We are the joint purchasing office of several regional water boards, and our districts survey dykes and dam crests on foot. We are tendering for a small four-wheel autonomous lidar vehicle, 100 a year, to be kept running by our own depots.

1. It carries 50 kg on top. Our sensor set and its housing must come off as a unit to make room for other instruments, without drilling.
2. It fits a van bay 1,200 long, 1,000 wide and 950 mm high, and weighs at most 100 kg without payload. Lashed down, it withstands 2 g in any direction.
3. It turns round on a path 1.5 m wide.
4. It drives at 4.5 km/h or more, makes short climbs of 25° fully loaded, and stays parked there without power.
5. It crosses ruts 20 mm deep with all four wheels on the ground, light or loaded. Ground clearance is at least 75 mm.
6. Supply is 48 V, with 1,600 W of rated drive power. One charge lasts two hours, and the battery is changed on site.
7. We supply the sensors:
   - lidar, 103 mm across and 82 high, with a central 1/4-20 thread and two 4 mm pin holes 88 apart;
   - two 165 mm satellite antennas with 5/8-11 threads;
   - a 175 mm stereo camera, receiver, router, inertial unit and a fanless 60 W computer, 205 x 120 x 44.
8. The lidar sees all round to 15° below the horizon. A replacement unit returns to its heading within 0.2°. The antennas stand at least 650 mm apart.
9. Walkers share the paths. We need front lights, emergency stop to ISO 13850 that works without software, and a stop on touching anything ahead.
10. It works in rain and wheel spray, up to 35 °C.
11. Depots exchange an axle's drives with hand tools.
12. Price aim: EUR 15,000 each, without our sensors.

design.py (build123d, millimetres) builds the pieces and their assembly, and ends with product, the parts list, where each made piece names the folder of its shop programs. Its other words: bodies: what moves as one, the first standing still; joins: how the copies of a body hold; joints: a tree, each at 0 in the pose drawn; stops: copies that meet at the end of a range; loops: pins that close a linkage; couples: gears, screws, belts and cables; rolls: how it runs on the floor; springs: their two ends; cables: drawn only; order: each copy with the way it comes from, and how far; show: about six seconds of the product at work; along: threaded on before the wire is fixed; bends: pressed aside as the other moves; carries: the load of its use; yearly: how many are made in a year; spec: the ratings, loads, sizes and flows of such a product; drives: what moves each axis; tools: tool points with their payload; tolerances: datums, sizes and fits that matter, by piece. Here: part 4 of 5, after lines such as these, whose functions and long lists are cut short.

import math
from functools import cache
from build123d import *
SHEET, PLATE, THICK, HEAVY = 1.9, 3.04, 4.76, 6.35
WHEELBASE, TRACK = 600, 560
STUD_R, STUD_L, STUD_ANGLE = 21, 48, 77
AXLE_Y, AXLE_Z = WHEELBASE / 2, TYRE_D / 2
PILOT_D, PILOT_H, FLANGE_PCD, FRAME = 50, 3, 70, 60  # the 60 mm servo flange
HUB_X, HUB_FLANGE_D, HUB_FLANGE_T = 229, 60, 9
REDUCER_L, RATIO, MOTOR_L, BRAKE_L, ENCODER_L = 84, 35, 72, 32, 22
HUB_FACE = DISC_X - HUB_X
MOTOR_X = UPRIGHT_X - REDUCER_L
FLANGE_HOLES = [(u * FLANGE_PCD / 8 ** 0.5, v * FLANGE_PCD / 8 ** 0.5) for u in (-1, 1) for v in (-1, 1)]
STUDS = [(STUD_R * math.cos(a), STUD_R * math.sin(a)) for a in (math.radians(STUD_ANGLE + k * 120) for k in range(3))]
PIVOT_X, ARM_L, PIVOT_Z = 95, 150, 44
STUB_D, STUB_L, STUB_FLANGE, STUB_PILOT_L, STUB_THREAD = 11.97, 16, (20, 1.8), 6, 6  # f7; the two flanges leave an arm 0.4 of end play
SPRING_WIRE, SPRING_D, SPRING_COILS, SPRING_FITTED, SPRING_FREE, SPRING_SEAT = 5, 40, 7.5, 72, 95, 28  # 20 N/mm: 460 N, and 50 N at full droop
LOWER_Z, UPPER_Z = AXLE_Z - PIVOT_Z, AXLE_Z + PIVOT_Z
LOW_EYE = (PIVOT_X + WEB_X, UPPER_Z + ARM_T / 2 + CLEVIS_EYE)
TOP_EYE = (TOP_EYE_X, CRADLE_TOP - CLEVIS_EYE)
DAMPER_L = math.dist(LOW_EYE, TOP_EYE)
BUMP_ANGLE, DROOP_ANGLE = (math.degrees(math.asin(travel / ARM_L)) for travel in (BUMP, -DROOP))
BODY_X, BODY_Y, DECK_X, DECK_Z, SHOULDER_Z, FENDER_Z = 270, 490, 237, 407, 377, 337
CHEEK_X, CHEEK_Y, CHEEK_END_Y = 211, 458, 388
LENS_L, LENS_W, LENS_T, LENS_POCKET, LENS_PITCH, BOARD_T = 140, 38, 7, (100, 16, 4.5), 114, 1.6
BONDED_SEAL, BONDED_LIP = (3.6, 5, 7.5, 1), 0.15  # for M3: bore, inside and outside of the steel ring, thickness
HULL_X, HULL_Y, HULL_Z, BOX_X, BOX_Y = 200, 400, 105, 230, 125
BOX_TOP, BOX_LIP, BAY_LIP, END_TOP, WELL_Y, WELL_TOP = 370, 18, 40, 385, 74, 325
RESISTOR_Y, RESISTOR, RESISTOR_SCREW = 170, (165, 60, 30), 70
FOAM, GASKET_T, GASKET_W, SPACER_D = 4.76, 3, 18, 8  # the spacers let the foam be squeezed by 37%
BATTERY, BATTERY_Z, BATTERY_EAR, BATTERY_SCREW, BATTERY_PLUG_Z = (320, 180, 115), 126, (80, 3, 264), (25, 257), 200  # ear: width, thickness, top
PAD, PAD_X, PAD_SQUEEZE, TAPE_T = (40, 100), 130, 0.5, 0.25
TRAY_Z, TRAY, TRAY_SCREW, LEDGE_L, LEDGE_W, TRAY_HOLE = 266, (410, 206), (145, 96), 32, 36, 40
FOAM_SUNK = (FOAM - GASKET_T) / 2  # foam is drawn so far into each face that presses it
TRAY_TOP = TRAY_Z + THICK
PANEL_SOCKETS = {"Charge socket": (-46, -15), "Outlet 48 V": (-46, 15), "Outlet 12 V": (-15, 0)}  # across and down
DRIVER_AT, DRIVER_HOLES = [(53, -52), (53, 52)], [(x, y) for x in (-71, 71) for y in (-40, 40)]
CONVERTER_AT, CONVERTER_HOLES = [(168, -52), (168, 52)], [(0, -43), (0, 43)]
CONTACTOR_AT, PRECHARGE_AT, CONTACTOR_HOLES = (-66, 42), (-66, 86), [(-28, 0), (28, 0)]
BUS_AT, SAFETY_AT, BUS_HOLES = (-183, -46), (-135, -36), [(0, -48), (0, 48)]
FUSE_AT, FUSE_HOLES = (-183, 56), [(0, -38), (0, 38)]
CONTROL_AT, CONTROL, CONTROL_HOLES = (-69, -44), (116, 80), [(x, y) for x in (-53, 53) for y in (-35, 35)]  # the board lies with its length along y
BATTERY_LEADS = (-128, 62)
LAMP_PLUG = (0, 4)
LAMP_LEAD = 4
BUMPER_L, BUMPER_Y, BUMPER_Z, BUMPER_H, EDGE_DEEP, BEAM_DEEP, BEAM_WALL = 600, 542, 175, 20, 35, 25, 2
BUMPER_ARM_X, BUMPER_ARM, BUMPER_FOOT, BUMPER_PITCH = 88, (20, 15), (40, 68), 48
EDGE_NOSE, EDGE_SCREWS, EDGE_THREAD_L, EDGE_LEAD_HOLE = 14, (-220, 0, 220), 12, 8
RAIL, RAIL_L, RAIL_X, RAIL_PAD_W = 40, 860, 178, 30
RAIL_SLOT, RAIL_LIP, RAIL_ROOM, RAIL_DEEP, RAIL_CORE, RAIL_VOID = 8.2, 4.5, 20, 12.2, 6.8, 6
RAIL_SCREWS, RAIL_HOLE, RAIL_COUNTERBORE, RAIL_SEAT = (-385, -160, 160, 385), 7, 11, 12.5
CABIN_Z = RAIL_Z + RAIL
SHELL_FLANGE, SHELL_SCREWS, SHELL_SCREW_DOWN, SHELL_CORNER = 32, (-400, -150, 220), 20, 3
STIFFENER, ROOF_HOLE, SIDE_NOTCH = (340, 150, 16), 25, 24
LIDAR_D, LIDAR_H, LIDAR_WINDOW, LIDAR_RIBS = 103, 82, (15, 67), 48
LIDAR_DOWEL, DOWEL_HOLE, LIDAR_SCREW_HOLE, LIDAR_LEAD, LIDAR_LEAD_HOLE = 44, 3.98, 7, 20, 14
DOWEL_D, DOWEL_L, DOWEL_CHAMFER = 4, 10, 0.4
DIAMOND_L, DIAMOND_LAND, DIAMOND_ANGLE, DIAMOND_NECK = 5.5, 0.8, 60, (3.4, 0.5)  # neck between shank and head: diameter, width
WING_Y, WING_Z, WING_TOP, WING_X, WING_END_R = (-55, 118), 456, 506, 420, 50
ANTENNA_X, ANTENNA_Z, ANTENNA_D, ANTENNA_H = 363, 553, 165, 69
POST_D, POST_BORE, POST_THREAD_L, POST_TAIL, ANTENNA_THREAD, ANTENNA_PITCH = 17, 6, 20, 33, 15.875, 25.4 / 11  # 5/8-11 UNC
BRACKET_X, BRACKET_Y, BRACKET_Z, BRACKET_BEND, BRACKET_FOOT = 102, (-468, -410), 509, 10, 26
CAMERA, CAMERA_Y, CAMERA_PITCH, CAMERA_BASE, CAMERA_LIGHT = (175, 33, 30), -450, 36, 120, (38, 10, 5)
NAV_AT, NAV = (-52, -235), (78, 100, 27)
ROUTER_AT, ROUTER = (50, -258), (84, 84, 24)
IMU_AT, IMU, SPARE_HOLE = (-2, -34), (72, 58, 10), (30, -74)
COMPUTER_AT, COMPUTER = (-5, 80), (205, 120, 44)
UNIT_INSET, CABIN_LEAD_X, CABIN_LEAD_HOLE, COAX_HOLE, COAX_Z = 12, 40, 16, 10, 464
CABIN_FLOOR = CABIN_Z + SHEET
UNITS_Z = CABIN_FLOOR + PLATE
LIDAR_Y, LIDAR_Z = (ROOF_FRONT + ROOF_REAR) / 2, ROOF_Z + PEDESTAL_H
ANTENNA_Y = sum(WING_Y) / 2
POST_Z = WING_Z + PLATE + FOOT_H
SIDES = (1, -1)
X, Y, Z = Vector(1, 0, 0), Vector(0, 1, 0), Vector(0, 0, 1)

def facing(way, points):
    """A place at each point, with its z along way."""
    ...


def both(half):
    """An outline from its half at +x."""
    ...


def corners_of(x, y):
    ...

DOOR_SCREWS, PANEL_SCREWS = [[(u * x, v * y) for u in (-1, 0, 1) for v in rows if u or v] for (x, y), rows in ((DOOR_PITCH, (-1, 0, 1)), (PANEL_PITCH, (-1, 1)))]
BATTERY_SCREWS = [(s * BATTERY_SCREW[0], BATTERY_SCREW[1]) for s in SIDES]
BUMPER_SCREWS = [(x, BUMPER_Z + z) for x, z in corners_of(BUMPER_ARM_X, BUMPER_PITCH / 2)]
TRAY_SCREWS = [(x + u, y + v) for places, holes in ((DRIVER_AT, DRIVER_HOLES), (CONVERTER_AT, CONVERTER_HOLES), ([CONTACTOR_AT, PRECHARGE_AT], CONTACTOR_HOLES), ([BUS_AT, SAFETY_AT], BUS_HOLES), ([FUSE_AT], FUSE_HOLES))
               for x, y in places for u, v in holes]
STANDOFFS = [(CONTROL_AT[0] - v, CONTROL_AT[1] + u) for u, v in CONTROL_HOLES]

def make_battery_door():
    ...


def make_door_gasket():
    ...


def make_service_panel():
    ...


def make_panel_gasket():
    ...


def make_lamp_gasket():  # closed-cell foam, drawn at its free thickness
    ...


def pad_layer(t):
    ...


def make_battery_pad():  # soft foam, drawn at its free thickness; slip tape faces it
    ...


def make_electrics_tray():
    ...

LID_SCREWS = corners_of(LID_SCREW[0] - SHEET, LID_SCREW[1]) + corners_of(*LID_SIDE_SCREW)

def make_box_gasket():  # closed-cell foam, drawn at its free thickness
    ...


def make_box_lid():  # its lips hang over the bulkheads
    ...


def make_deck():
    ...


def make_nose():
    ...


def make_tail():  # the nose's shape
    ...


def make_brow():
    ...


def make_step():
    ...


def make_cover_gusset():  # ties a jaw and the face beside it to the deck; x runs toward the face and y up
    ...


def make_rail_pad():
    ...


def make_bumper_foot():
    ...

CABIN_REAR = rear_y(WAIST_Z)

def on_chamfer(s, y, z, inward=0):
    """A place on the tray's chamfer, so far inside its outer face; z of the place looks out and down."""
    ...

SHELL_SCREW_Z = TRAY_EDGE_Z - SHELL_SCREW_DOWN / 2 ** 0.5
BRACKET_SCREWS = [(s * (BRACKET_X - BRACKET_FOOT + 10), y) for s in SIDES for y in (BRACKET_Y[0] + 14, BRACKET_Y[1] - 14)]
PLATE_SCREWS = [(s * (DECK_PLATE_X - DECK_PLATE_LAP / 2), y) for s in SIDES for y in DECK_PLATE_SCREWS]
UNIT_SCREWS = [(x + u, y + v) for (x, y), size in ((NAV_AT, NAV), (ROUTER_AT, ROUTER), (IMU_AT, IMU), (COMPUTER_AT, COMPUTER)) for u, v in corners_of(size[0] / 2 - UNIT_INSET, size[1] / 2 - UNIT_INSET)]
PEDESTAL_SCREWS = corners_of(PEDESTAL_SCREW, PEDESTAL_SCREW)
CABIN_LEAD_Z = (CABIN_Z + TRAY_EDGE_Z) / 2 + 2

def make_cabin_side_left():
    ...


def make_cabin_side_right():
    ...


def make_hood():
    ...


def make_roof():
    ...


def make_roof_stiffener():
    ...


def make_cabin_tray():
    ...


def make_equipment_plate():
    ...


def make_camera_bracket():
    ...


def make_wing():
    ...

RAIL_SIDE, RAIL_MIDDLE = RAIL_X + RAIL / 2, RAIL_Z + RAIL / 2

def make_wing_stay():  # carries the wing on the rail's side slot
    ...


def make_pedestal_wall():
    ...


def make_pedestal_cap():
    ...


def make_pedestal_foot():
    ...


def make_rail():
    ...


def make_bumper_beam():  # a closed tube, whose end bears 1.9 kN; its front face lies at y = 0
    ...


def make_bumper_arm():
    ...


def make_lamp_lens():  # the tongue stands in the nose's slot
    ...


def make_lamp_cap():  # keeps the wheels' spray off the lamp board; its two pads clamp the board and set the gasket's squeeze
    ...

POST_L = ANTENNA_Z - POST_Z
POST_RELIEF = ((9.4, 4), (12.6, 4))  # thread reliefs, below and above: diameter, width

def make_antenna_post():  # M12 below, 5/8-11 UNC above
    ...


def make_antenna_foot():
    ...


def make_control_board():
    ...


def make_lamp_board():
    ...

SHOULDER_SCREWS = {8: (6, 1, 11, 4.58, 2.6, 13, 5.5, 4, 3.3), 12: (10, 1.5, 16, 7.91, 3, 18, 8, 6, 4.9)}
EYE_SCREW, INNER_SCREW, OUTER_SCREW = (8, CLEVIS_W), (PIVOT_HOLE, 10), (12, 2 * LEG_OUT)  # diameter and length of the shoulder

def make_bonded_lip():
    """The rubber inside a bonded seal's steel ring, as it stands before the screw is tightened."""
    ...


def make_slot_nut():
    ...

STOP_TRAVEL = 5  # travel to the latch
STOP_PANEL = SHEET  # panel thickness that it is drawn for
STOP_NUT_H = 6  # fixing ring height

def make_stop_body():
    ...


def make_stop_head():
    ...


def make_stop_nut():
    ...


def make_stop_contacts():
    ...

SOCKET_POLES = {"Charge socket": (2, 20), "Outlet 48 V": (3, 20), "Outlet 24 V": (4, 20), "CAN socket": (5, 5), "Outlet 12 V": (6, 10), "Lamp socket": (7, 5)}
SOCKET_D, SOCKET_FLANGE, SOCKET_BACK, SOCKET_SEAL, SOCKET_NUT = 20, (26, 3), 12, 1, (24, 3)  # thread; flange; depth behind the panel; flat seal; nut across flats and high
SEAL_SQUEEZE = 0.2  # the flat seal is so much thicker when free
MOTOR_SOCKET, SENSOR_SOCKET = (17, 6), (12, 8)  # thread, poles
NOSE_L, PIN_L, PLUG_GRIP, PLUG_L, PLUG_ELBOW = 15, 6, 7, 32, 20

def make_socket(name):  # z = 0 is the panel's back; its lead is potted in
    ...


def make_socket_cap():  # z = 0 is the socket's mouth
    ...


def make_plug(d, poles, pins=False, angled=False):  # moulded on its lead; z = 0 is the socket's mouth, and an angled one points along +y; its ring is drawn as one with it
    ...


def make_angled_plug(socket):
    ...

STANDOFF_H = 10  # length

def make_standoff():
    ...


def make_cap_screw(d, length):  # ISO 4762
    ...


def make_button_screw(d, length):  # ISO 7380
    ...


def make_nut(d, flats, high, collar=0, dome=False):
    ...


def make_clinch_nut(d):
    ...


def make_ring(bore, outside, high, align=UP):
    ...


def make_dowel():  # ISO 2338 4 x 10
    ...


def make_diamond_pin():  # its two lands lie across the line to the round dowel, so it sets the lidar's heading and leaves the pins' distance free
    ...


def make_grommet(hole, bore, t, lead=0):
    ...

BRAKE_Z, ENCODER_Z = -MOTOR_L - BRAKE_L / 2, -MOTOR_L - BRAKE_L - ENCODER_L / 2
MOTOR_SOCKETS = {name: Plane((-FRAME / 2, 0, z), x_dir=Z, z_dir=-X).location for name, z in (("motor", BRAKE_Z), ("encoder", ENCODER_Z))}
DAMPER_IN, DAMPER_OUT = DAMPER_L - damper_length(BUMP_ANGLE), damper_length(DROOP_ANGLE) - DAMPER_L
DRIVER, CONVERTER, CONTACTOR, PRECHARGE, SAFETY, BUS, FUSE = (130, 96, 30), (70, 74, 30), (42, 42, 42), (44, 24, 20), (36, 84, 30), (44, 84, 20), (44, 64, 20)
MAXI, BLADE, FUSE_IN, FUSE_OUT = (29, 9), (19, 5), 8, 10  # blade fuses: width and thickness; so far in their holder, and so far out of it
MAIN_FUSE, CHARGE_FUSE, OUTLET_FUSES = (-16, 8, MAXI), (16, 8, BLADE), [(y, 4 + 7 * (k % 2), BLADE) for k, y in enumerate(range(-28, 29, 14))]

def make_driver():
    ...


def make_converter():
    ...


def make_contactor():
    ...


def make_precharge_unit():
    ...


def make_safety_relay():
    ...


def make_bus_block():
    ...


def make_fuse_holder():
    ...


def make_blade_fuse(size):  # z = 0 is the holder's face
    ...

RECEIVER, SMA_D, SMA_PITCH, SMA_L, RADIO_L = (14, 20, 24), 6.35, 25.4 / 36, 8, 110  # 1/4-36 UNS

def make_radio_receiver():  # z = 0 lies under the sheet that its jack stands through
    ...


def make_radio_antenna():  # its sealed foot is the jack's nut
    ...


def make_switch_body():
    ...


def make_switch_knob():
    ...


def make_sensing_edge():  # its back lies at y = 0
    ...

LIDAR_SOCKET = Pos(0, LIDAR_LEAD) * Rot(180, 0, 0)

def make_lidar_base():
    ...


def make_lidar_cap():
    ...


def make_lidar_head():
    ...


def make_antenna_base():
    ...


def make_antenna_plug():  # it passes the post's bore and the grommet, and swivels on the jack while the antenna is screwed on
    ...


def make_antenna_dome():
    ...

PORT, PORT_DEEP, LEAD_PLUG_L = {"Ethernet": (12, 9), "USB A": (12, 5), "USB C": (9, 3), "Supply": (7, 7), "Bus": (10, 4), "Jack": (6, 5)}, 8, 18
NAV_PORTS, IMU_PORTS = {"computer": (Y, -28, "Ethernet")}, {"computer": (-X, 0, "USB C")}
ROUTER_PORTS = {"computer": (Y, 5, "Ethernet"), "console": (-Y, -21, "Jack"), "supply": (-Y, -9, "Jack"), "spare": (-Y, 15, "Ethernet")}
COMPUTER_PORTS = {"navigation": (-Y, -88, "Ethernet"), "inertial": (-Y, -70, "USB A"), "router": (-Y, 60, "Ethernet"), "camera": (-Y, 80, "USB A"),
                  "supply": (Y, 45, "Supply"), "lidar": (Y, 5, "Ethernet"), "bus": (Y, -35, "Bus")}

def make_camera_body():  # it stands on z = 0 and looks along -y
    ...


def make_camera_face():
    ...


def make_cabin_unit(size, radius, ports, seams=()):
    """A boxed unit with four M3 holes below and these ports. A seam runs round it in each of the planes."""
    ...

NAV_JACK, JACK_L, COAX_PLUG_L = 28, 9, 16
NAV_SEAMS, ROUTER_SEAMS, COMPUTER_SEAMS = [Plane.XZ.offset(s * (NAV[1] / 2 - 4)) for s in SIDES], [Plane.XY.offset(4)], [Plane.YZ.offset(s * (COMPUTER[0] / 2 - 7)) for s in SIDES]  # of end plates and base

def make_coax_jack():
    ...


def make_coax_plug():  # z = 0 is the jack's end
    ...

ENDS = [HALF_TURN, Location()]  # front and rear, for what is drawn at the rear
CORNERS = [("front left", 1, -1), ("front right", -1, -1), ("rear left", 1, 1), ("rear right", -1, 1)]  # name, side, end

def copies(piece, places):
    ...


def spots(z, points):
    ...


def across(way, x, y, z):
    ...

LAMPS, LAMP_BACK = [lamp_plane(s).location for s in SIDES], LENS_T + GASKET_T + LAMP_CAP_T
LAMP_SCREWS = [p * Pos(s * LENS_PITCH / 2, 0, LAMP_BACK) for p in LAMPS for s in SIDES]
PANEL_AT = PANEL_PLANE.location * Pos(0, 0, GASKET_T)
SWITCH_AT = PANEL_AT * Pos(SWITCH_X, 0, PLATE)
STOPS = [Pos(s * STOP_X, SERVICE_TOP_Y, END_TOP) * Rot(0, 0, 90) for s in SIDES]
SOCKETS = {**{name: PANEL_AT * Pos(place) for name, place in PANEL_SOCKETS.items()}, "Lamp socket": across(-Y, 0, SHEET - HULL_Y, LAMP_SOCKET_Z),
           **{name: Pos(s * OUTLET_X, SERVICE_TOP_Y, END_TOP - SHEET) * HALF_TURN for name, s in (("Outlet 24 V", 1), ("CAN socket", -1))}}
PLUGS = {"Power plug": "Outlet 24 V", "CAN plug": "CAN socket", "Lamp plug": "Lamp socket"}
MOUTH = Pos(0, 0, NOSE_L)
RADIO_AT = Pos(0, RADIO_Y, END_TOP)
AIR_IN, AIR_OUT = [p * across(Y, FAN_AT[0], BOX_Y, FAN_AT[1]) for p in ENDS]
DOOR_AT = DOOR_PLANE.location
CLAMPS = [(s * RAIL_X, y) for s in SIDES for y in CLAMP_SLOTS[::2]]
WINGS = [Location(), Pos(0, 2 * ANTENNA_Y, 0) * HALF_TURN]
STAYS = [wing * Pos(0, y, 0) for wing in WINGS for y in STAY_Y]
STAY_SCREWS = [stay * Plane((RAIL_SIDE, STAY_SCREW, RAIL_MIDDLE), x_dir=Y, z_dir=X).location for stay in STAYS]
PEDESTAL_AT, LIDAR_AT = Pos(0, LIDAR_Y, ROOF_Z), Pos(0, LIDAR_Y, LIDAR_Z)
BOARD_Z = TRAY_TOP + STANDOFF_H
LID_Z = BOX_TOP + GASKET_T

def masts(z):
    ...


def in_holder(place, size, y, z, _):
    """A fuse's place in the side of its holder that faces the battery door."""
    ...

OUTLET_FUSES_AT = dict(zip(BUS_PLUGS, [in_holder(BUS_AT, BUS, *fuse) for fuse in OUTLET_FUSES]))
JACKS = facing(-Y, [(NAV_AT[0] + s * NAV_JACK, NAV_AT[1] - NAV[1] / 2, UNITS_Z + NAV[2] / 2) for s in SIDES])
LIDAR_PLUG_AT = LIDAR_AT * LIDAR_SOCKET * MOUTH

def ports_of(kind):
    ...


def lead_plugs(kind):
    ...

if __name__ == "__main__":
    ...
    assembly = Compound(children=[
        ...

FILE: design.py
        Pos(PAD_X, 0, BATTERY_Z + BATTERY[2] + TAPE_T) * make_battery_pad(),  # Battery pad-1
        Pos(PAD_X, 0, BATTERY_Z + BATTERY[2]) * pad_layer(TAPE_T),  # Slip tape-1
        *copies(make_button_screw(5, 8), facing(-X, [(-BATTERY[0] / 2, y, z) for y, z in BATTERY_SCREWS])),  # Battery screw
        DOOR_AT * Pos(0, 0, -FOAM_SUNK) * make_door_gasket(),  # Door gasket-1
        DOOR_AT * Pos(0, 0, GASKET_T) * make_battery_door(),  # Battery door-1
        *copies(make_ring(4.2, SPACER_D, GASKET_T), [DOOR_AT * Pos(p) for p in DOOR_SCREWS]),  # Door spacer
        *copies(make_button_screw(4, 10), [DOOR_AT * Pos(p) for p in spots(GASKET_T + PLATE, DOOR_SCREWS)]),  # Door screw
        Pos(0, 0, TRAY_Z) * make_electrics_tray(),  # Electrics tray-1
        Pos(*BATTERY_LEADS, TRAY_TOP) * make_grommet(TRAY_HOLE, 32, THICK),  # Tray grommet-1
        *copies(make_button_screw(4, 10), facing(Z, spots(TRAY_TOP, corners_of(*TRAY_SCREW)))),  # Tray screw
        *copies(make_driver(), [Pos(*p, TRAY_TOP) for p in DRIVER_AT]),  # Servo driver
        Pos(*CONVERTER_AT[0], TRAY_TOP) * make_converter(),  # Converter 12 V-1
        Pos(*CONVERTER_AT[1], TRAY_TOP) * make_converter(),  # Converter 24 V-1
        Pos(*CONTACTOR_AT, TRAY_TOP) * make_contactor(),  # Contactor-1
        Pos(*PRECHARGE_AT, TRAY_TOP) * make_precharge_unit(),  # Precharge unit-1
        Pos(*SAFETY_AT, TRAY_TOP) * make_safety_relay(),  # Safety relay-1
        Pos(*BUS_AT, TRAY_TOP) * make_bus_block(),  # Bus block-1
        Pos(*FUSE_AT, TRAY_TOP) * make_fuse_holder(),  # Fuse holder-1
        in_holder(FUSE_AT, FUSE, *MAIN_FUSE) * make_blade_fuse(MAXI),  # Main fuse-1
        in_holder(FUSE_AT, FUSE, *CHARGE_FUSE) * make_blade_fuse(BLADE),  # Charge fuse-1
        *copies(make_blade_fuse(BLADE), [OUTLET_FUSES_AT[name] for name in ("front driver", "rear driver")]),  # Driver fuse
        *copies(make_blade_fuse(BLADE), [OUTLET_FUSES_AT[name] for name in ("12 V", "24 V", "48 V")]),  # Outlet fuse
        *copies(make_button_screw(4, 8), facing(Z, spots(TRAY_TOP + 3, TRAY_SCREWS))),  # Unit screw
        *copies(make_standoff(), facing(Z, spots(TRAY_TOP, STANDOFFS))),  # Standoff
        *copies(make_button_screw(3, 8), facing(-Z, spots(TRAY_Z, STANDOFFS))),  # Standoff screw
        Pos(*CONTROL_AT, BOARD_Z) * Rot(0, 0, 90) * make_control_board(),  # Control board-1
        *copies(make_button_screw(3, 6), facing(Z, spots(BOARD_Z + BOARD_T, STANDOFFS))),  # Board screw
        Pos(0, 0, BOX_TOP - FOAM_SUNK) * make_box_gasket(),  # Box gasket-1
        Pos(0, 0, LID_Z) * make_box_lid(),  # Box lid-1
        *copies(make_ring(4.2, SPACER_D, GASKET_T), facing(Z, spots(BOX_TOP, LID_SCREWS))),  # Lid spacer
        *copies(make_button_screw(4, 10), facing(Z, spots(LID_Z + PLATE, LID_SCREWS))),  # Lid screw

        Pos(0, -BUMPER_Y, BUMPER_Z) * make_bumper_beam(),  # Bumper beam-1
        *copies(make_bumper_arm(), [across(-Y, s * BUMPER_ARM_X, -HULL_Y - THICK, BUMPER_Z) for s in SIDES]),  # Bumper arm
        *copies(make_bumper_foot(), [across(-Y, s * BUMPER_ARM_X, -HULL_Y, BUMPER_Z) for s in SIDES]),  # Bumper foot
        *copies(make_cap_screw(6, 12), facing(-Y, [(x, -HULL_Y - THICK, z) for x, z in BUMPER_SCREWS])),  # Bumper screw
        Pos(0, -BUMPER_Y, BUMPER_Z) * make_sensing_edge(),  # Sensing edge-1
        *copies(make_button_screw(4, 35), facing(Y, [(x, BEAM_DEEP - BUMPER_Y, BUMPER_Z) for x in EDGE_SCREWS])),  # Edge screw

        Location() * make_deck(),  # Deck-1
        Location() * make_nose(),  # Nose-1
        Location() * make_tail(),  # Tail-1
        *copies(make_brow(), ENDS[::-1]),  # Brow
        *copies(make_step(), ENDS[::-1]),  # Step
        *copies(make_cover_gusset(), [p * Plane.YZ.offset(x).location for p in ENDS for x in (CHEEK_X - 2 * SHEET, SHEET - CHEEK_X)]),  # Cover gusset
        *copies(make_lamp_lens(), LAMPS),  # Lamp lens
        *copies(make_lamp_board(), [p * Pos(0, 0, LENS_T + BOARD_T) * Rot(180, 0, 0) for p in LAMPS]),  # Lamp board
        *copies(make_lamp_gasket(), [p * Pos(0, 0, LENS_T - FOAM_SUNK) for p in LAMPS]),  # Lamp gasket
        *copies(make_lamp_cap(), [p * Pos(0, 0, LENS_T + GASKET_T) for p in LAMPS]),  # Lamp cap
        *copies(make_grommet(COAX_HOLE, 7, SHEET, LAMP_LEAD), [p * Pos(LAMP_PLUG[0], -LAMP_PLUG[1], LAMP_BACK) for p in LAMPS]),  # Lamp grommet
        *copies(make_ring(*BONDED_SEAL[1:]), LAMP_SCREWS),  # Screw seal ring
        *copies(make_bonded_lip(), LAMP_SCREWS),  # Screw seal lip
        *copies(make_button_screw(3, 25), [p * Pos(0, 0, BONDED_SEAL[3]) for p in LAMP_SCREWS]),  # Lamp screw

        PANEL_AT * make_service_panel(),  # Service panel-1
        PANEL_AT * Pos(0, 0, -GASKET_T - FOAM_SUNK) * make_panel_gasket(),  # Panel gasket-1
        *copies(make_ring(4.2, SPACER_D, GASKET_T), [PANEL_AT * Pos(p) for p in spots(-GASKET_T, PANEL_SCREWS)]),  # Panel spacer
        *copies(make_button_screw(4, 10), [PANEL_AT * Pos(p) for p in spots(PLATE, PANEL_SCREWS)]),  # Panel screw
        SWITCH_AT * make_switch_body(),  # Main switch-1
        SWITCH_AT * make_switch_knob(),  # Main switch knob-1
        SWITCH_AT * make_nut(22, 27, 4),  # Main switch nut-1
        *copies(make_stop_body(), STOPS),  # Stop button body
        *copies(make_stop_head(), STOPS),  # Stop button head

        *copies(make_stop_nut(), STOPS),  # Stop button nut
        *copies(make_stop_contacts(), STOPS),  # Stop button contacts
        SOCKETS["Charge socket"] * make_socket("Charge socket"),  # Charge socket-1
        SOCKETS["Outlet 48 V"] * make_socket("Outlet 48 V"),  # Outlet 48 V-1
        SOCKETS["Outlet 12 V"] * make_socket("Outlet 12 V"),  # Outlet 12 V-1
        SOCKETS["Lamp socket"] * make_socket("Lamp socket"),  # Lamp socket-1
        SOCKETS["Outlet 24 V"] * make_socket("Outlet 24 V"),  # Outlet 24 V-1
        SOCKETS["CAN socket"] * make_socket("CAN socket"),  # CAN socket-1
        *copies(make_ring(SOCKET_D, SOCKET_FLANGE[0], SOCKET_SEAL + SEAL_SQUEEZE), [p * Pos(0, 0, -SOCKET_SEAL - SEAL_SQUEEZE / 2) for p in SOCKETS.values()]),  # Socket seal
        *copies(make_nut(SOCKET_D, *SOCKET_NUT), [p * Pos(0, 0, PLATE if name in PANEL_SOCKETS else SHEET) for name, p in SOCKETS.items()]),  # Socket nut
        *copies(make_socket_cap(), [SOCKETS[name] * MOUTH for name in PANEL_SOCKETS]),  # Socket cap
        SOCKETS["Outlet 24 V"] * MOUTH * make_angled_plug("Outlet 24 V"),  # Power plug-1
        SOCKETS["CAN socket"] * MOUTH * make_angled_plug("CAN socket"),  # CAN plug-1
        SOCKETS["Lamp socket"] * MOUTH * make_angled_plug("Lamp socket"),  # Lamp plug-1
        RADIO_AT * Pos(0, 0, -SHEET) * make_radio_receiver(),  # Radio receiver-1
        RADIO_AT * make_radio_antenna(),  # Radio antenna-1

        *copies(make_rail_pad(), [Pos(s * RAIL_X, 0, DECK_Z) for s in SIDES]),  # Rail pad
        *copies(make_rail(), [Pos(s * RAIL_X, 0, RAIL_MIDDLE) for s in SIDES]),  # Rail
        *copies(make_cap_screw(6, 45), facing(Z, [(s * RAIL_X, y, CABIN_Z - RAIL_SEAT) for y in RAIL_SCREWS for s in SIDES])),  # Rail screw

        Location() * make_cabin_tray(),  # Cabin tray-1
        *copies(make_slot_nut(), [Pos(*p, CABIN_Z - RAIL_LIP) * Rot(0, 0, 90) for p in CLAMPS]),  # Slot nut
        *copies(make_ring(6.4, 12, 1.6), facing(Z, spots(CABIN_FLOOR, CLAMPS))),  # Clamp washer
        *copies(make_cap_screw(6, 14), facing(Z, spots(CABIN_FLOOR + 1.6, CLAMPS))),  # Clamp screw
        Pos(0, 0, CABIN_FLOOR) * make_equipment_plate(),  # Equipment plate-1
        *copies(make_clinch_nut(4), facing(Z, spots(UNITS_Z, PLATE_SCREWS))),  # Plate nut
        *copies(make_button_screw(4, 8), facing(-Z, spots(CABIN_Z, PLATE_SCREWS))),  # Plate screw
        *copies(make_button_screw(4, 6), facing(-Z, spots(CABIN_Z, BRACKET_SCREWS))),  # Bracket screw
        Pos(*NAV_AT, UNITS_Z) * make_cabin_unit(NAV, 2, NAV_PORTS, NAV_SEAMS),  # Navigation receiver-1
        *copies(make_coax_jack(), JACKS),  # Antenna jack
        *copies(make_coax_plug(), [p * Pos(0, 0, JACK_L) for p in JACKS]),  # Coax plug
        Pos(*ROUTER_AT, UNITS_Z) * make_cabin_unit(ROUTER, 14, ROUTER_PORTS, ROUTER_SEAMS),  # Router-1
        Pos(*IMU_AT, UNITS_Z) * make_cabin_unit(IMU, 3, IMU_PORTS),  # Inertial unit-1
        Pos(*COMPUTER_AT, UNITS_Z) * make_cabin_unit(COMPUTER, 5, COMPUTER_PORTS, COMPUTER_SEAMS),  # Computer-1
        *lead_plugs("Ethernet"),  # Ethernet plug
        *lead_plugs("USB A"),  # USB A plug
        *lead_plugs("USB C"),  # USB C plug
        *lead_plugs("Supply"),  # Supply plug
        *lead_plugs("Bus"),  # Bus plug
        *copies(make_button_screw(3, 8), facing(-Z, spots(CABIN_FLOOR, UNIT_SCREWS))),  # Equipment screw
        Location() * make_camera_bracket(),  # Camera bracket-1
        *copies(make_clinch_nut(4), facing(Z, spots(CABIN_FLOOR + SHEET, BRACKET_SCREWS))),  # Bracket nut
        Pos(0, CAMERA_Y, BRACKET_Z) * make_camera_body(),  # Camera-1
        Pos(0, CAMERA_Y, BRACKET_Z) * make_camera_face(),  # Camera face-1
        *copies(make_button_screw(3, 8), facing(-Z, both([(CAMERA_PITCH / 2, CAMERA_Y, BRACKET_Z - SHEET)]))),  # Camera screw
        *copies(make_grommet(CABIN_LEAD_HOLE, 12, SHEET), facing(Y, both([(CABIN_LEAD_X, CABIN_REAR, CABIN_LEAD_Z)]))),  # Cabin grommet
        *copies(make_grommet(COAX_HOLE, 7, SHEET), [on_chamfer(s, ANTENNA_Y, COAX_Z) for s in SIDES]),  # Coax grommet
        *copies(make_wing(), WINGS),  # Wing
        *copies(make_wing_stay(), STAYS),  # Wing stay
        *copies(make_slot_nut(), [p * Pos(0, 0, -RAIL_LIP) for p in STAY_SCREWS]),  # Stay nut
        *copies(make_ring(6.4, 12, 1.6), [p * Pos(0, 0, THICK) for p in STAY_SCREWS]),  # Stay washer
        *copies(make_cap_screw(6, 16), [p * Pos(0, 0, THICK + 1.6) for p in STAY_SCREWS]),  # Stay screw
        *copies(make_antenna_foot(), masts(WING_Z + PLATE)),  # Antenna foot
        *copies(make_antenna_post(), masts(POST_Z)),  # Antenna post
        *copies(make_nut(12, 18, 10.8, 3.6), [p * Rot(180, 0, 0) for p in masts(WING_Z)]),  # Post nut
        *copies(make_antenna_base(), masts(ANTENNA_Z)),  # Antenna base
        *copies(make_antenna_dome(), masts(ANTENNA_Z)),  # Antenna dome
        *copies(make_antenna_plug(), masts(ANTENNA_Z + POST_THREAD_L)),  # Antenna plug

        Location() * make_cabin_side_left(),  # Cabin side left-1
        Location() * make_cabin_side_right(),  # Cabin side right-1
        Location() * make_hood(),  # Hood-1
        Location() * make_roof(),  # Roof-1
        PEDESTAL_AT * Pos(0, 0, -SHEET) * make_roof_stiffener(),  # Roof stiffener-1
        *copies(make_clinch_nut(4), [on_chamfer(s, y, SHELL_SCREW_Z, 2 * SHEET) * Rot(180, 0, 0) for s in SIDES for y in SHELL_SCREWS]),  # Shell nut
        *copies(make_button_screw(4, 6), [on_chamfer(s, y, SHELL_SCREW_Z) for s in SIDES for y in SHELL_SCREWS]),  # Shell screw
        *copies(make_clinch_nut(4), [PEDESTAL_AT * p for p in facing(-Z, spots(-2 * SHEET, PEDESTAL_SCREWS))]),  # Pedestal nut
        PEDESTAL_AT * Pos(0, LIDAR_LEAD) * make_grommet(ROOF_HOLE, 19, 2 * SHEET),  # Roof grommet-1
        PEDESTAL_AT * make_pedestal_foot(),  # Pedestal foot-1
        *copies(make_pedestal_wall(), [PEDESTAL_AT * p for p in ENDS[::-1]]),  # Pedestal wall
        LIDAR_AT * Pos(0, 0, -THICK) * make_pedestal_cap(),  # Pedestal cap-1
        *copies(make_button_screw(4, 10), [PEDESTAL_AT * Pos(p) for p in spots(PLATE, PEDESTAL_SCREWS)]),  # Pedestal screw
        LIDAR_AT * Pos(LIDAR_DOWEL, 0, -THICK) * make_dowel(),  # Lidar dowel-1
        LIDAR_AT * Pos(-LIDAR_DOWEL, 0, -THICK) * make_diamond_pin(),  # Lidar diamond pin-1
        LIDAR_AT * make_lidar_base(),  # Lidar base-1
        LIDAR_AT * Pos(0, 0, LIDAR_WINDOW[0]) * make_ring(LIDAR_D - 7, LIDAR_D - 1, LIDAR_WINDOW[1] - LIDAR_WINDOW[0]),  # Lidar window-1
        LIDAR_AT * Pos(0, 0, LIDAR_WINDOW[1]) * make_lidar_cap(),  # Lidar cap-1
        LIDAR_AT * Pos(0, 0, LIDAR_WINDOW[0] + 0.2) * make_lidar_head(),  # Lidar head-1
        LIDAR_AT * Pos(0, 0, -THICK) * Rot(180, 0, 0) * make_cap_screw(6.35, 12.7),  # Lidar screw-1
        LIDAR_PLUG_AT * make_plug(*SENSOR_SOCKET),  # Lidar plug-1
    ])


# ---------------------------------------------------------------- The product

GREY, BLACK = "#c6c8ce paint", "black paint"
STEEL, SHEET_ALU, ALU, PROFILE = "mild steel S235", "aluminium 5052-H32", "aluminium 6061-T6", "aluminium 6063-T6"


def made(material, finish, *names, **more):
    return {name: {"folder": name.lower().replace(" ", "_"), "material": material, "finish": finish, **more} for name in names}


def standard(sold_as, *names, **more):
    return {name: {"bought": sold_as, **more} for name in names}


def unit(sold_as, parts):
    """The parts of one bought unit: material, finish, grams and threads."""
    return {name: {"bought": sold_as, "material": material, "finish": finish, "grams": grams, **({"threads": threads} if threads else {})} for name, (material, finish, grams, *threads) in parts.items()}


def thread(d, pitch, start, end, male=False):
    return {"male": male, "d": d, "pitch": pitch, "from": list(start), "to": list(end)}


def tapped(d, pitch, points, z0, z1):
    return [thread(d, pitch, (x, y, z0), (x, y, z1)) for x, y in points]


def boxed(size, grams):
    return ("aluminium", "black paint", grams, *tapped(3, 0.5, corners_of(size[0] / 2 - UNIT_INSET, size[1] / 2 - UNIT_INSET), 0, 7))


def grommet(name, hole, bore, t, grams, kind="open"):
    return standard(f"push-in rubber grommet {hole} x {bore}, {kind}, for {round(t)} mm sheet", name, material="rubber", finish="black rubber", grams=grams, flexible=True)


def nose_thread(d, place=Location()):
    """The thread of a socket's nose, at this place of its piece."""
    return thread(d, 1, place.position, (place * MOUTH).position, True)


def ring_thread(d):
    return thread(d, 1, (0, 0, -PLUG_GRIP), ORIGIN)


def socket_unit(name):
    poles, amperes = SOCKET_POLES[name]
    return unit(f"sealed circular panel socket M20, IP67, {poles} sunk female contacts, {amperes} A, with potted lead", {name: ("PA6", "black plastic", 14, nose_thread(SOCKET_D))})


def plug_unit(name):
    poles, amperes = SOCKET_POLES[PLUGS[name]]
    return unit(f"sealed angled plug M20, IP67, {poles} pins, {amperes} A, moulded on its lead", {name: ("PA6", "black plastic", 26, ring_thread(SOCKET_D))})


def fuse(sold_as, grams, *names):
    return standard(sold_as, *names, material="PA6", finish="#2a6fd0 plastic", grams=grams)


def shoulder_screw(name, size, grams):
    m, pitch, tail, _, neck_l = SHOULDER_SCREWS[size[0]][:5]
    return unit(f"shoulder screw {size[0]} x {size[1]}, M{m}, ISO 7379, 12.9", {name: ("alloy steel 12.9", "blackened steel", grams, thread(m, pitch, (0, 0, -neck_l), (0, 0, -tail), True))})


ORIGIN = (0, 0, 0)
PIECES = {
    **made(STEEL, BLACK, "Middle box", "Bulkhead", "Bay", "End wall", "Rear wall", "Service box", "Tow eye", "Bumper brace", "Battery shelf", "Battery hoop", "Tray ledge", "Bumper arm", "Bumper foot"),
    **made("structural steel S355", BLACK, "Bumper beam"),
    **made(SHEET_ALU, BLACK, "Cradle plate", "Cradle bridge", "Cradle web", "Battery door"),
    **made(SHEET_ALU, GREY, "Deck", "Nose", "Tail", "Brow", "Step", "Cover gusset", "Service panel", "Cabin tray", "Cabin side left", "Cabin side right", "Hood", "Roof", "Roof stiffener",
           "Pedestal wall", "Pedestal cap", "Pedestal foot", "Wing", "Wing stay", "Camera bracket"),
    **made(SHEET_ALU, "aluminium", "Box lid"),
    **made(ALU, GREY, "Equipment plate"),
    **made(ALU, "aluminium", "Electrics tray", "Rail pad", "Bearing cover"),
    **made(ALU, "black paint", "Wishbone", "Upright", "Antenna foot"),
    **made(ALU, "polished aluminium", "Hub cap"),
    **made(PROFILE, "aluminium", "Rail"), **made(PROFILE, BLACK, "Damper clevis"),
    **made("steel C45", "zinc steel", "Hub", threads=tapped(8, 1.25, STUDS, HUB_FACE, HUB_FACE - HUB_FLANGE_T)),
    **made("stainless steel 420", "stainless steel", "Pivot stub", threads=tapped(STUB_THREAD, 1, [(0, 0)], STUB_PILOT_L, STUB_L)),
    **made("stainless steel 304", "stainless steel", "Antenna post", threads=[thread(ANTENNA_THREAD, ANTENNA_PITCH, (0, 0, POST_L + POST_RELIEF[1][1]), (0, 0, POST_L + POST_THREAD_L), True)]),
    **made("acrylic", "#3df5e6 plastic", "Lamp lens"),
    **made("acetal (POM)", "black plastic", "Lamp cap"),
    **made("foam", "black foam", "Box gasket", "Door gasket", "Panel gasket", "Battery pad", "Lamp gasket"),
    **made("FR4", "green plastic", "Control board", "Lamp board"),

    **standard("CLINCH M6", "Cradle nut", "Rail nut", "Bumper nut"), **standard("CLINCH M5", "Battery nut"),
    **standard("CLINCH M4", "Lid nut", "Door nut", "Tray nut", "Entry nut", "Filter nut", "Panel nut", "Plate nut", "Bracket nut", "Shell nut", "Pedestal nut"),
    **standard("ISO7380 M6x12", "Cradle screw"), **standard("ISO7380 M5x8", "Battery screw"), **standard("ISO7380 M4x10", "Tray screw", "Lid screw", "Door screw", "Panel screw", "Pedestal screw"),
    **standard("ISO7380 M4x12", "Filter screw"), **standard("ISO7380 M4x25", "Entry screw"), **standard("ISO7380 M4x35", "Edge screw"), **standard("ISO7380 M4x40", "Fan screw"),
    **standard("ISO7380 M4x8", "Unit screw", "Plate screw", "Resistor screw"), **standard("ISO7380 M4x6", "Shell screw", "Bracket screw"),
    **standard("ISO7380 M3x8", "Standoff screw", "Equipment screw", "Camera screw"), **standard("ISO7380 M3x25", "Lamp screw"), **standard("ISO7380 M3x6", "Board screw"),
    **standard("ISO4762 M5x10", "Clevis screw"), **standard("ISO4762 M5x60", "Reducer screw"), **standard("ISO4762 M4x16", "Motor screw"),
    **standard("ISO4762 M6x12", "Bumper screw", finish="blackened steel"), **standard("ISO4762 M6x45", "Rail screw"), **standard("ISO4762 M6x14", "Clamp screw"), **standard("ISO4762 M6x16", "Stay screw"),
    **standard("ISO7089 M6", "Clamp washer", "Stay washer"), **standard("ISO7040 M10", "Pivot nut"), **standard("ISO7040 M6", "Eye nut"), **standard("ISO7040 M12", "Post nut"),
    **standard("DIN1587 M8", "Wheel nut", finish="chrome"), **standard(f"ROD M8x{STUD_L}", "Wheel stud"), **standard(f"ISO2338 {DOWEL_D}x{DOWEL_L}", "Lidar dowel"),
    **unit(f"diamond locating pin {DOWEL_D} m6 x {DOWEL_L}, lands {DIAMOND_LAND}, hardened and ground", {"Lidar diamond pin": ("stainless steel", "stainless steel", 0.8)}),
    **unit("double-row angular contact ball bearing 3205-2RS, 25 x 52 x 20.6", {"Bearing outer ring": ("steel", "bright steel", 120), "Bearing inner ring": ("steel", "bright steel", 60)}),
    **unit("socket cap screw 1/4-20 UNC x 1/2", {"Lidar screw": ("stainless steel", "stainless steel", 6, thread(6.35, 1.27, ORIGIN, (0, 0, -12.7), True))}),
    **shoulder_screw("Inner pivot screw", INNER_SCREW, 11.1), **shoulder_screw("Outer pivot screw", OUTER_SCREW, 120), **shoulder_screw("Eye screw", EYE_SCREW, 19),
    **standard("flanged composite bush 12 x 14 x 12, flange 20", "Pivot bush", "Upright bush", material="mild steel strip with sintered bronze and PTFE lining", finish="tin-plated steel", grams=4.88),
    **unit("rotary shaft seal 30 x 47 x 7, type AS, nbr", {"Hub seal": ("rubber", "black rubber", 15.8)}),
    **unit("bonded seal M3, 3.6 x 7.5 x 1, nitrile", {"Screw seal ring": ("zinc steel", "zinc steel", 0.19), "Screw seal lip": ("rubber", "black rubber", 0.012)}),
    **unit("shaft circlip DIN 471 25 x 1.2, groove 23.9 x 1.3", {"Hub circlip": ("spring steel", "blackened spring steel", 1.84)}),
    **unit("T-slot nut for profile, slot 8, M6, drop-in with ball, steel", dict.fromkeys(("Slot nut", "Stay nut"), ("mild steel", "zinc steel", 13.8, thread(6, 1, (0, 0, 1.2), (0, 0, -6.4))))),
    **standard("self-adhesive polyester slip tape 40 x 100 x 0.25", "Slip tape", material="PET", finish="white plastic", grams=1.4, flexible=True),
    **standard("aluminium round spacer M4 x 3, plain, outside 8", "Lid spacer", "Door spacer", "Panel spacer", material="aluminium", finish="aluminium", grams=0.3),
    **unit("hexagon standoff M3 x 10, female-female, 5.5 across flats, brass", {"Standoff": ("brass", "brass", 1.7, thread(3, 0.5, ORIGIN, (0, 0, STANDOFF_H)))}),
    **unit("split cable entry frame 148 x 58 for a 112 x 36 window, IP54, with strain-relieving slit inserts", {
        "Entry frame": ("PA6", "black plastic", 80), **dict.fromkeys(("Front entry insert", "Rear entry insert", "Tail entry insert"), ("rubber", "grey rubber", 65))}),
    **grommet("Lamp grommet", COAX_HOLE, 7, SHEET, 0.6, "blind"), **grommet("Tray grommet", TRAY_HOLE, 32, THICK, 7), **grommet("Roof grommet", ROOF_HOLE, 19, 2 * SHEET, 4),
    **grommet("Cabin grommet", CABIN_LEAD_HOLE, 12, SHEET, 1.2), **grommet("Coax grommet", COAX_HOLE, 7, SHEET, 0.6), **grommet("Edge grommet", COAX_HOLE, 7, SHEET, 0.6),

    **unit("wheel 324 x 88, airless honeycomb tyre on an alloy rim, 80 kg", {"Tyre": ("rubber", "black rubber", 2100), "Rim": ("aluminium", "#3c3d40 paint", 850)}),
    **unit("servo motor 48 V 400 W, 60 mm flange, 1.27 N m, 3000 rpm, 3500 at most, 10 A, IP65, with encoder and 24 V spring brake 2 N m with latching hand release", {
        "Motor case": ("aluminium", "black paint", 290), "Motor stator": ("copper", "copper", 480), "Motor rotor": ("steel", "bright steel", 330), "Brake lever": ("steel", "zinc steel", 15),
        "Motor brake": ("steel", "black paint", 380, nose_thread(MOTOR_SOCKET[0], MOTOR_SOCKETS["motor"])), "Motor encoder": ("PA6", "black plastic", 60, nose_thread(SENSOR_SOCKET[0], MOTOR_SOCKETS["encoder"]))}),
    **unit("sealed motor plug M17, IP67, 6 poles, 20 A, moulded on its lead", {"Motor plug": ("PA6", "black plastic", 22, ring_thread(MOTOR_SOCKET[0]))}),
    **unit("sealed sensor plug M12, IP67, 8 poles, moulded on its lead", dict.fromkeys(("Encoder plug", "Lidar plug"), ("PA6", "black plastic", 12, ring_thread(SENSOR_SOCKET[0])))),
    **unit(f"planetary reducer, 60 mm flange, {RATIO}:1, 50 N m, 90 N m peak, shaft splined to ISO 14, 6 x 13 x 16", {
        "Reducer housing": ("steel", "blackened steel", 680, *tapped(5, 0.8, FLANGE_HOLES, 0, -10), *tapped(4, 0.7, FLANGE_HOLES, -REDUCER_L, 12 - REDUCER_L)),
        "Reducer output": ("steel", "bright steel", 340), "Reducer input": ("steel", "bright steel", 90)}),
    **unit(f"coil-over damper {DAMPER_L:.0f} mm, stroke {DAMPER_IN + DAMPER_OUT:.0f}, with preload collar, bump buffer and spring 20 N/mm, free length {SPRING_FREE}", {
        "Damper tube": ("aluminium", "black paint", 110), "Damper rod": ("steel", "chrome", 110), "Damper spring": ("spring steel", "black paint", 128), "Damper buffer": ("rubber", "black rubber", 4)}),
    **unit("lithium battery pack 48 V 20 Ah, 100 A peak, with protection board, thermistor, charge port, handle and fixing ear", {"Battery": ("ABS", "#1f3a68 plastic", 8000)}),
    **unit("twin-axis servo driver 48 V, 2 x 15 A, 2 x 30 A peak, CAN, with finned case, braking chopper, two-channel safe torque off and two brake outputs on a 24 V feed of their own", {
        "Servo driver": ("aluminium", "black paint", 560)}),
    **unit("braking resistor 3.3 Ohm 200 W in an aluminium case, IP65", {"Brake resistor": ("aluminium", "aluminium", 480, *tapped(4, 0.7, both([(RESISTOR_SCREW, 0)]), 0, 8))}),
    **unit("DC converter 48 V to 12 V, finned, two outputs each with its own current limit, 15 A and 3 A", {"Converter 12 V": ("aluminium", "aluminium", 290)}),
    **unit("DC converter 48 V to 24 V, finned, two outputs each with its own current limit, 15 A and 3 A", {"Converter 24 V": ("aluminium", "aluminium", 290)}),
    **unit("DC contactor 100 A, coil 12 V 0.45 A, with mirror contact", {"Contactor": ("PA6", "black plastic", 190)}),
    **unit("precharge unit 60 V: relay with 12 V 0.05 A coil, and resistor 47 Ohm 25 W", {"Precharge unit": ("PA6", "black plastic", 45)}),
    **unit("safety relay 24 V 3 W for two-channel stop buttons and an 8.2 kOhm edge, with feedback loop and five safe contacts of 6 A", {"Safety relay": ("PA6", "#e5c01e plastic", 150)}),
    **unit("power distribution block 48 V 100 A, four studs, five two-pole outlets with blade fuse holders", {"Bus block": ("PA6", "grey plastic", 160)}),
    **unit("fuse holder 58 V for one MAXI and one ATO blade fuse", {"Fuse holder": ("PA6", "black plastic", 70)}),
    **fuse("MAXI blade fuse 58 V 80 A", 6, "Main fuse"), **fuse("ATO blade fuse 58 V 40 A", 1.5, "Driver fuse"), **fuse("ATO blade fuse 58 V 15 A", 1.5, "Outlet fuse", "Charge fuse"),
    **unit("axial fan 80 x 25 with brushless motor, 12 V 2 W, 3000 rpm, 70 m3/h, IP55", {"Fan frame": ("PBT-GF30", "black plastic", 43), "Fan rotor": ("PBT-GF30", "black plastic", 30)}),
    **unit("fan filter 80 mm with louvre and mat, IP54", {"Air filter": ("ABS", "black plastic", 30)}),
    **unit("radio receiver 2.4 GHz, S.BUS, 5 V, with bulkhead SMA jack", {"Radio receiver": ("ABS", "black plastic", 15, thread(SMA_D, SMA_PITCH, ORIGIN, (0, 0, SHEET + SMA_L - 1), True))}),
    **unit("rubber whip antenna 2.4 GHz, SMA, IP67", {"Radio antenna": ("TPE", "black plastic", 10, thread(SMA_D, SMA_PITCH, ORIGIN, (0, 0, SMA_L)))}),
    **unit("safety sensing edge 600 x 35 x 20, 8.2 kOhm, on an aluminium rail", {"Sensing edge": ("rubber", "#26282b rubber", 420, *[thread(4, 0.7, (x, 0, 0), (x, -EDGE_THREAD_L, 0)) for x in EDGE_SCREWS])}),
    **unit("battery main switch 48 V 100 A, 22 mm, IP65, with detents", {
        "Main switch": ("PA6", "black plastic", 90, thread(22, 1.5, ORIGIN, (0, 0, 12), True)), "Main switch knob": ("PA6", "red plastic", 6), "Main switch nut": ("PA6", "black plastic", 2, thread(22, 1.5, ORIGIN, (0, 0, 4)))}),
    **unit("emergency stop button 22 mm, 40 mm head, twist release, 2 NC, IP65", {
        "Stop button body": ("pa6", "black plastic", 14, thread(22, 1.5, (0, 0, -13), (0, 0, -0.5), True)), "Stop button head": ("pa6", "red plastic", 14),
        "Stop button nut": ("pa6", "grey plastic", 4, thread(22, 1.5, (0, 0, -STOP_PANEL - STOP_NUT_H), (0, 0, -STOP_PANEL))), "Stop button contacts": ("pa6", "grey plastic", 28)}),
    **{name: piece for socket in SOCKETS for name, piece in socket_unit(socket).items()}, **{name: piece for plug in PLUGS for name, piece in plug_unit(plug).items()},
    **unit("sealing screw cap M20 for a panel socket", {"Socket cap": ("PA6", "black plastic", 3, ring_thread(SOCKET_D))}),
    **unit("lock nut M20 x 1 for a panel socket", {"Socket nut": ("PA6", "black plastic", 1, thread(SOCKET_D, 1, ORIGIN, (0, 0, SOCKET_NUT[1])))}),
    **standard("flat seal 20 x 26 x 1.2, EPDM", "Socket seal", material="rubber", finish="black rubber", grams=0.3),
    **{f"{kind} plug": {"bought": f"{sold_as}, moulded on its lead", "material": "PVC", "finish": "black plastic", "grams": 4} for kind, sold_as in (
        ("Ethernet", "Ethernet plug RJ45"), ("USB A", "USB A plug"), ("USB C", "USB C plug"), ("Supply", "keyed supply plug, 2 poles"), ("Bus", "keyed CAN plug, 3 poles"))},
    **unit("SMA plug, crimped on its coax", {"Coax plug": ("brass", "gold", 3, thread(SMA_D, SMA_PITCH, (0, 0, -5), ORIGIN))}),
    **unit("MCX snap-on plug, crimped on its coax", {"Antenna plug": ("brass", "gold", 2)}),
    **unit("16-beam lidar, spun by its own brushless motor, 12 V 12 W, Ethernet, 5 to 20 rev/s", {
        "Lidar base": ("aluminium", "#6f7175 paint", 330, thread(6.35, 1.27, ORIGIN, (0, 0, 11)), nose_thread(SENSOR_SOCKET[0], LIDAR_SOCKET)), "Lidar window": ("PC", "#0d5688 plastic", 60),
        "Lidar cap": ("aluminium", "#6f7175 paint", 120), "Lidar head": ("aluminium", "black paint", 360)}),
    **unit("GNSS dome antenna 165 mm, 5/8-11 through-mount thread with an MCX jack in its middle", {
        "Antenna base": ("aluminium", "#8e9094 paint", 260, thread(ANTENNA_THREAD, ANTENNA_PITCH, ORIGIN, (0, 0, POST_THREAD_L + 2))), "Antenna dome": ("ASA", "white plastic", 170)}),
    **unit("stereo depth camera 175 mm, USB 3, 5 V 2 W", {"Camera": ("aluminium", "#77797d paint", 130, *tapped(3, 0.5, both([(CAMERA_PITCH / 2, 0)]), 0, 7)), "Camera face": ("glass", "black plastic", 36)}),
    **unit("twin-antenna RTK navigation receiver, 12 V 3 W", {"Navigation receiver": boxed(NAV, 240), "Antenna jack": ("brass", "gold", 4, thread(SMA_D, SMA_PITCH, (0, 0, 3), (0, 0, JACK_L), True))}),
    **unit("wireless router, 12 V 6 W", {"Router": boxed(ROUTER, 170)}),
    **unit("inertial measurement unit, USB, 5 V", {"Inertial unit": boxed(IMU, 60)}),
    **unit("passively cooled computer 24 V 60 W, CAN, USB 3, Ethernet with 12 V sensor outputs", {"Computer": boxed(COMPUTER, 1400)}),
}


def numbered(name, *numbers):
    return [f"{name}-{k}" for k in numbers]


def batch(name, count, index=0):
    """The copies of a piece in one of its equal batches: a corner's, an axle's or a side's."""
    return numbered(name, *range(index * count + 1, (index + 1) * count + 1))


def singles(index, *names):
    return [f"{name}-{index + 1}" for name in names]


def pairs(kind, firsts, seconds):
    """Joins of these copies, each with its own partner, or with one partner for an equal share of them."""
    return [[first, seconds[k * len(seconds) // len(firsts)], kind] for k, first in enumerate(firsts)]


REDUCER, MOTOR = ("Reducer housing", "Reducer output", "Reducer input"), ("Motor case", "Motor stator", "Motor rotor", "Motor brake", "Motor encoder", "Brake lever")
BODIES, JOINTS, LOOPS, COUPLES, SPRINGS, STOPS_AT, DRIVES = {"frame": ["Middle box-1"]}, [], [], [], [], [], []
for c, (corner, s, e) in enumerate(CORNERS):
    at = lambda x, z: [s * x, e * AXLE_Y, z]
    lift, roll = [0, -s, 0], [1, 0, 0]
    lower, upper, upright, wheel, rotor, damper, rod, release = (f"{corner} {part}" for part in ("lower arm", "upper arm", "upright", "wheel", "rotor", "damper", "damper rod", "brake release"))
    hinge = lambda body, on, place, axis, **more: {"name": body, "type": "hinge", "on": on, "moves": body, "at": place, "axis": axis, **more}
    along = Vector(*at(*TOP_EYE)) - Vector(*at(*LOW_EYE))
    seat = lambda z: list(Vector(*at(*LOW_EYE)) + along.normalized() * z)
    BODIES |= {
        lower: singles(2 * c, "Wishbone", "Outer pivot screw", "Pivot nut") + batch("Pivot bush", 2, 2 * c),
        upper: singles(2 * c + 1, "Wishbone", "Outer pivot screw", "Pivot nut") + batch("Pivot bush", 2, 2 * c + 1) + singles(2 * c, "Damper clevis", "Eye screw", "Eye nut") + batch("Clevis screw", 2, 2 * c),
        upright: singles(c, "Upright", "Bearing outer ring", "Bearing cover", "Hub seal", "Reducer housing", "Motor case", "Motor stator", "Motor brake", "Motor encoder", "Motor plug", "Encoder plug")
        + batch("Reducer screw", 4, c) + batch("Motor screw", 4, c) + batch("Upright bush", 4, c),
        wheel: singles(c, "Hub", "Hub circlip", "Bearing inner ring", "Reducer output", "Rim", "Tyre", "Hub cap") + batch("Wheel stud", 3, c) + batch("Wheel nut", 3, c),
        rotor: singles(c, "Motor rotor", "Reducer input"), damper: singles(c, "Damper tube", "Damper spring"), rod: singles(c, "Damper rod", "Damper buffer"), release: singles(c, "Brake lever")}
    JOINTS += [  # as drawn a spring carries 314 N at its wheel; the whole payload asks 290 N and leaves 13 of bump, the cabin alone 26; the collars can set it lower
        hinge(lower, "frame", at(PIVOT_X, LOWER_Z), lift, range=[DROOP_ANGLE, BUMP_ANGLE], holds_by="load"), hinge(upper, "frame", at(PIVOT_X, UPPER_Z), lift),
        hinge(upright, lower, at(PIVOT_X + ARM_L, LOWER_Z), lift), hinge(wheel, upright, at(TRACK / 2, AXLE_Z), roll), hinge(rotor, upright, at(MOTOR_X, AXLE_Z), roll),
        hinge(damper, "frame", at(*TOP_EYE), lift), {"name": rod, "type": "slide", "on": damper, "moves": rod, "at": at(*LOW_EYE), "axis": list(along.normalized()), "range": [-DAMPER_OUT, DAMPER_IN]},
        hinge(release, upright, at(MOTOR_X + BRAKE_Z, AXLE_Z - FRAME / 2), [0, 0, -1], range=[0, 90], holds_by=singles(c, "Brake lever", "Motor brake"))]
    LOOPS += [{"between": [upper, upright], "at": at(PIVOT_X + ARM_L, UPPER_Z), "axis": lift}, {"between": [rod, upper], "at": at(*LOW_EYE), "axis": lift}]
    COUPLES.append({"follows": rotor, "drive": wheel, "ratio": RATIO, "between": singles(c, "Reducer input", "Reducer output"), "unit": True})
    SPRINGS.append({"copy": f"Damper spring-{c + 1}", "from": [rod, seat(SPRING_SEAT)], "to": [damper, seat(SPRING_SEAT + SPRING_FITTED)]})
    STOPS_AT += [{"joint": lower, "at": angle, "between": singles(c, "Damper rod", "Damper tube")} for angle in (DROOP_ANGLE, BUMP_ANGLE)]
    DRIVES.append({"joint": wheel, "by": singles(c, "Motor stator", "Motor rotor"), "rated": 42, "peak": 70, "speed": 528, "brake": True})

BODIES |= {"lidar head": ["Lidar head-1"], "fan": ["Fan rotor-1"], "main switch": ["Main switch knob-1"], "left stop button": ["Stop button head-1"], "right stop button": ["Stop button head-2"]}
JOINTS += [
    {"name": "lidar head", "type": "hinge", "on": "frame", "moves": "lidar head", "at": [0, LIDAR_Y, LIDAR_Z], "axis": [0, 0, 1]},
    {"name": "fan", "type": "hinge", "on": "frame", "moves": "fan", "at": list(AIR_IN.position), "axis": [0, 1, 0]},
    {"name": "main switch", "type": "hinge", "on": "frame", "moves": "main switch", "at": list(SWITCH_AT.position), "axis": [0, 1, 0], "range": [0, 90], "holds_by": ["Main switch knob-1", "Main switch-1"]},
    *[{"name": f"{side} stop button", "type": "slide", "on": "frame", "moves": f"{side} stop button", "at": list(STOPS[k].position), "axis": [0, 0, -1], "range": [0, STOP_TRAVEL],
       "holds_by": singles(k, "Stop button head", "Stop button body")} for k, side in enumerate(("left", "right"))]]
DRIVES.append({"joint": "lidar head", "by": ["Lidar base-1", "Lidar head-1"], "rated": 0.02, "peak": 0.05, "speed": 7200})  # its motor lies undrawn in the base
DRIVES.append({"joint": "fan", "by": ["Fan frame-1", "Fan rotor-1"], "rated": 0.003, "peak": 0.006, "speed": 18000})

CABIN_SIDES, END_WALLS = ["Cabin side left-1", "Cabin side right-1"], ["End wall-1", "Rear wall-1"]
BRIDGES, BULKHEAD_LID_NUTS = batch("Cradle bridge", 4), [batch("Lid nut", 4, 1)[k::2] for k in range(2)]
BUS_FUSES, HOLDER_FUSES = batch("Driver fuse", 2) + batch("Outlet fuse", 3), ["Main fuse-1", "Charge fuse-1"]
LEAD_PLUGS = {name: f"{kind} plug-{k + 1}" for kind in PORT for k, name in enumerate(ports_of(kind))}
PORT_OWNERS = {"camera": "Camera-1", "navigation": "Navigation receiver-1", "router": "Router-1", "inertial": "Inertial unit-1"}
LIDAR_PINS = singles(0, "Lidar dowel", "Lidar diamond pin")
JOINS = [
    # MIG welds in steel: hull and bumper
    *pairs("weld", batch("Bulkhead", 2) + ["Battery shelf-1"], ["Middle box-1"]), ["Battery hoop-1", "Battery shelf-1", "weld"], *pairs("weld", batch("Tray ledge", 4), batch("Bulkhead", 2)),
    *pairs("weld", batch("Bay", 2), batch("Bulkhead", 2)), *pairs("weld", END_WALLS, batch("Bay", 2)), *pairs("weld", batch("Bumper brace", 2), END_WALLS),
    *pairs("weld", ["Service box-1", *batch("Tow eye", 2)], ["Rear wall-1"]), *pairs("weld", batch("Bumper arm", 2), ["Bumper beam-1"]), *pairs("weld", batch("Bumper foot", 2), batch("Bumper arm", 2)),
    # TIG welds in aluminium: cradles, cover, cabin, pedestal and wings
    *[join for k in range(2) for join in pairs("weld", BRIDGES, batch("Cradle plate", 4)[k::2])], *pairs("weld", batch("Cradle plate", 4), batch("Cradle web", 2)),
    *pairs("weld", ["Nose-1", "Tail-1", *batch("Brow", 2), *batch("Step", 2), *batch("Cover gusset", 4)], ["Deck-1"]),
    *pairs("weld", batch("Brow", 2), ["Nose-1", "Tail-1"]), *pairs("weld", batch("Cover gusset", 4), ["Nose-1", "Tail-1"]),
    *pairs("weld", [*CABIN_SIDES, "Hood-1", "Roof stiffener-1"], ["Roof-1"]), *pairs("weld", CABIN_SIDES, ["Hood-1"]),
    *pairs("weld", batch("Pedestal wall", 2) * 2, ["Pedestal foot-1", "Pedestal cap-1"]), [*batch("Pedestal wall", 2), "weld"], *pairs("weld", batch("Wing stay", 4), batch("Wing", 2)),
    # Self-clinching nuts, drawn as set
    *pairs("press", batch("Cradle nut", 12), ["End wall-1", "Bay-1", "Rear wall-1", "Bay-2"]), *pairs("press", batch("Rail nut", 8), batch("Bay", 2)), *pairs("press", batch("Bumper nut", 4), ["End wall-1"]),
    *pairs("press", batch("Door nut", 8) + batch("Lid nut", 4), ["Middle box-1"]), *pairs("press", sum(BULKHEAD_LID_NUTS, []), batch("Bulkhead", 2)), *pairs("press", batch("Battery nut", 2), ["Battery hoop-1"]),
    *pairs("press", batch("Entry nut", 12), [*batch("Bulkhead", 2), "Rear wall-1"]), *pairs("press", batch("Filter nut", 8), batch("Bulkhead", 2)),
    *pairs("press", batch("Tray nut", 4), batch("Tray ledge", 4)), *pairs("press", batch("Panel nut", 6), ["Service box-1"]), *pairs("press", batch("Pedestal nut", 4), ["Roof stiffener-1"]),

    *pairs("press", batch("Plate nut", 6), ["Equipment plate-1"]), *pairs("press", batch("Bracket nut", 4), ["Camera bracket-1"]), *pairs("press", batch("Shell nut", 6), CABIN_SIDES),
    # Press fits. Bushes and seals are sold oversize for H7 and H8 bores, and are drawn as fitted
    *pairs("press", batch("Pivot bush", 16), batch("Wishbone", 8)), *pairs("press", batch("Upright bush", 16), batch("Upright", 4)), *pairs("press", batch("Hub seal", 4), batch("Bearing cover", 4)),
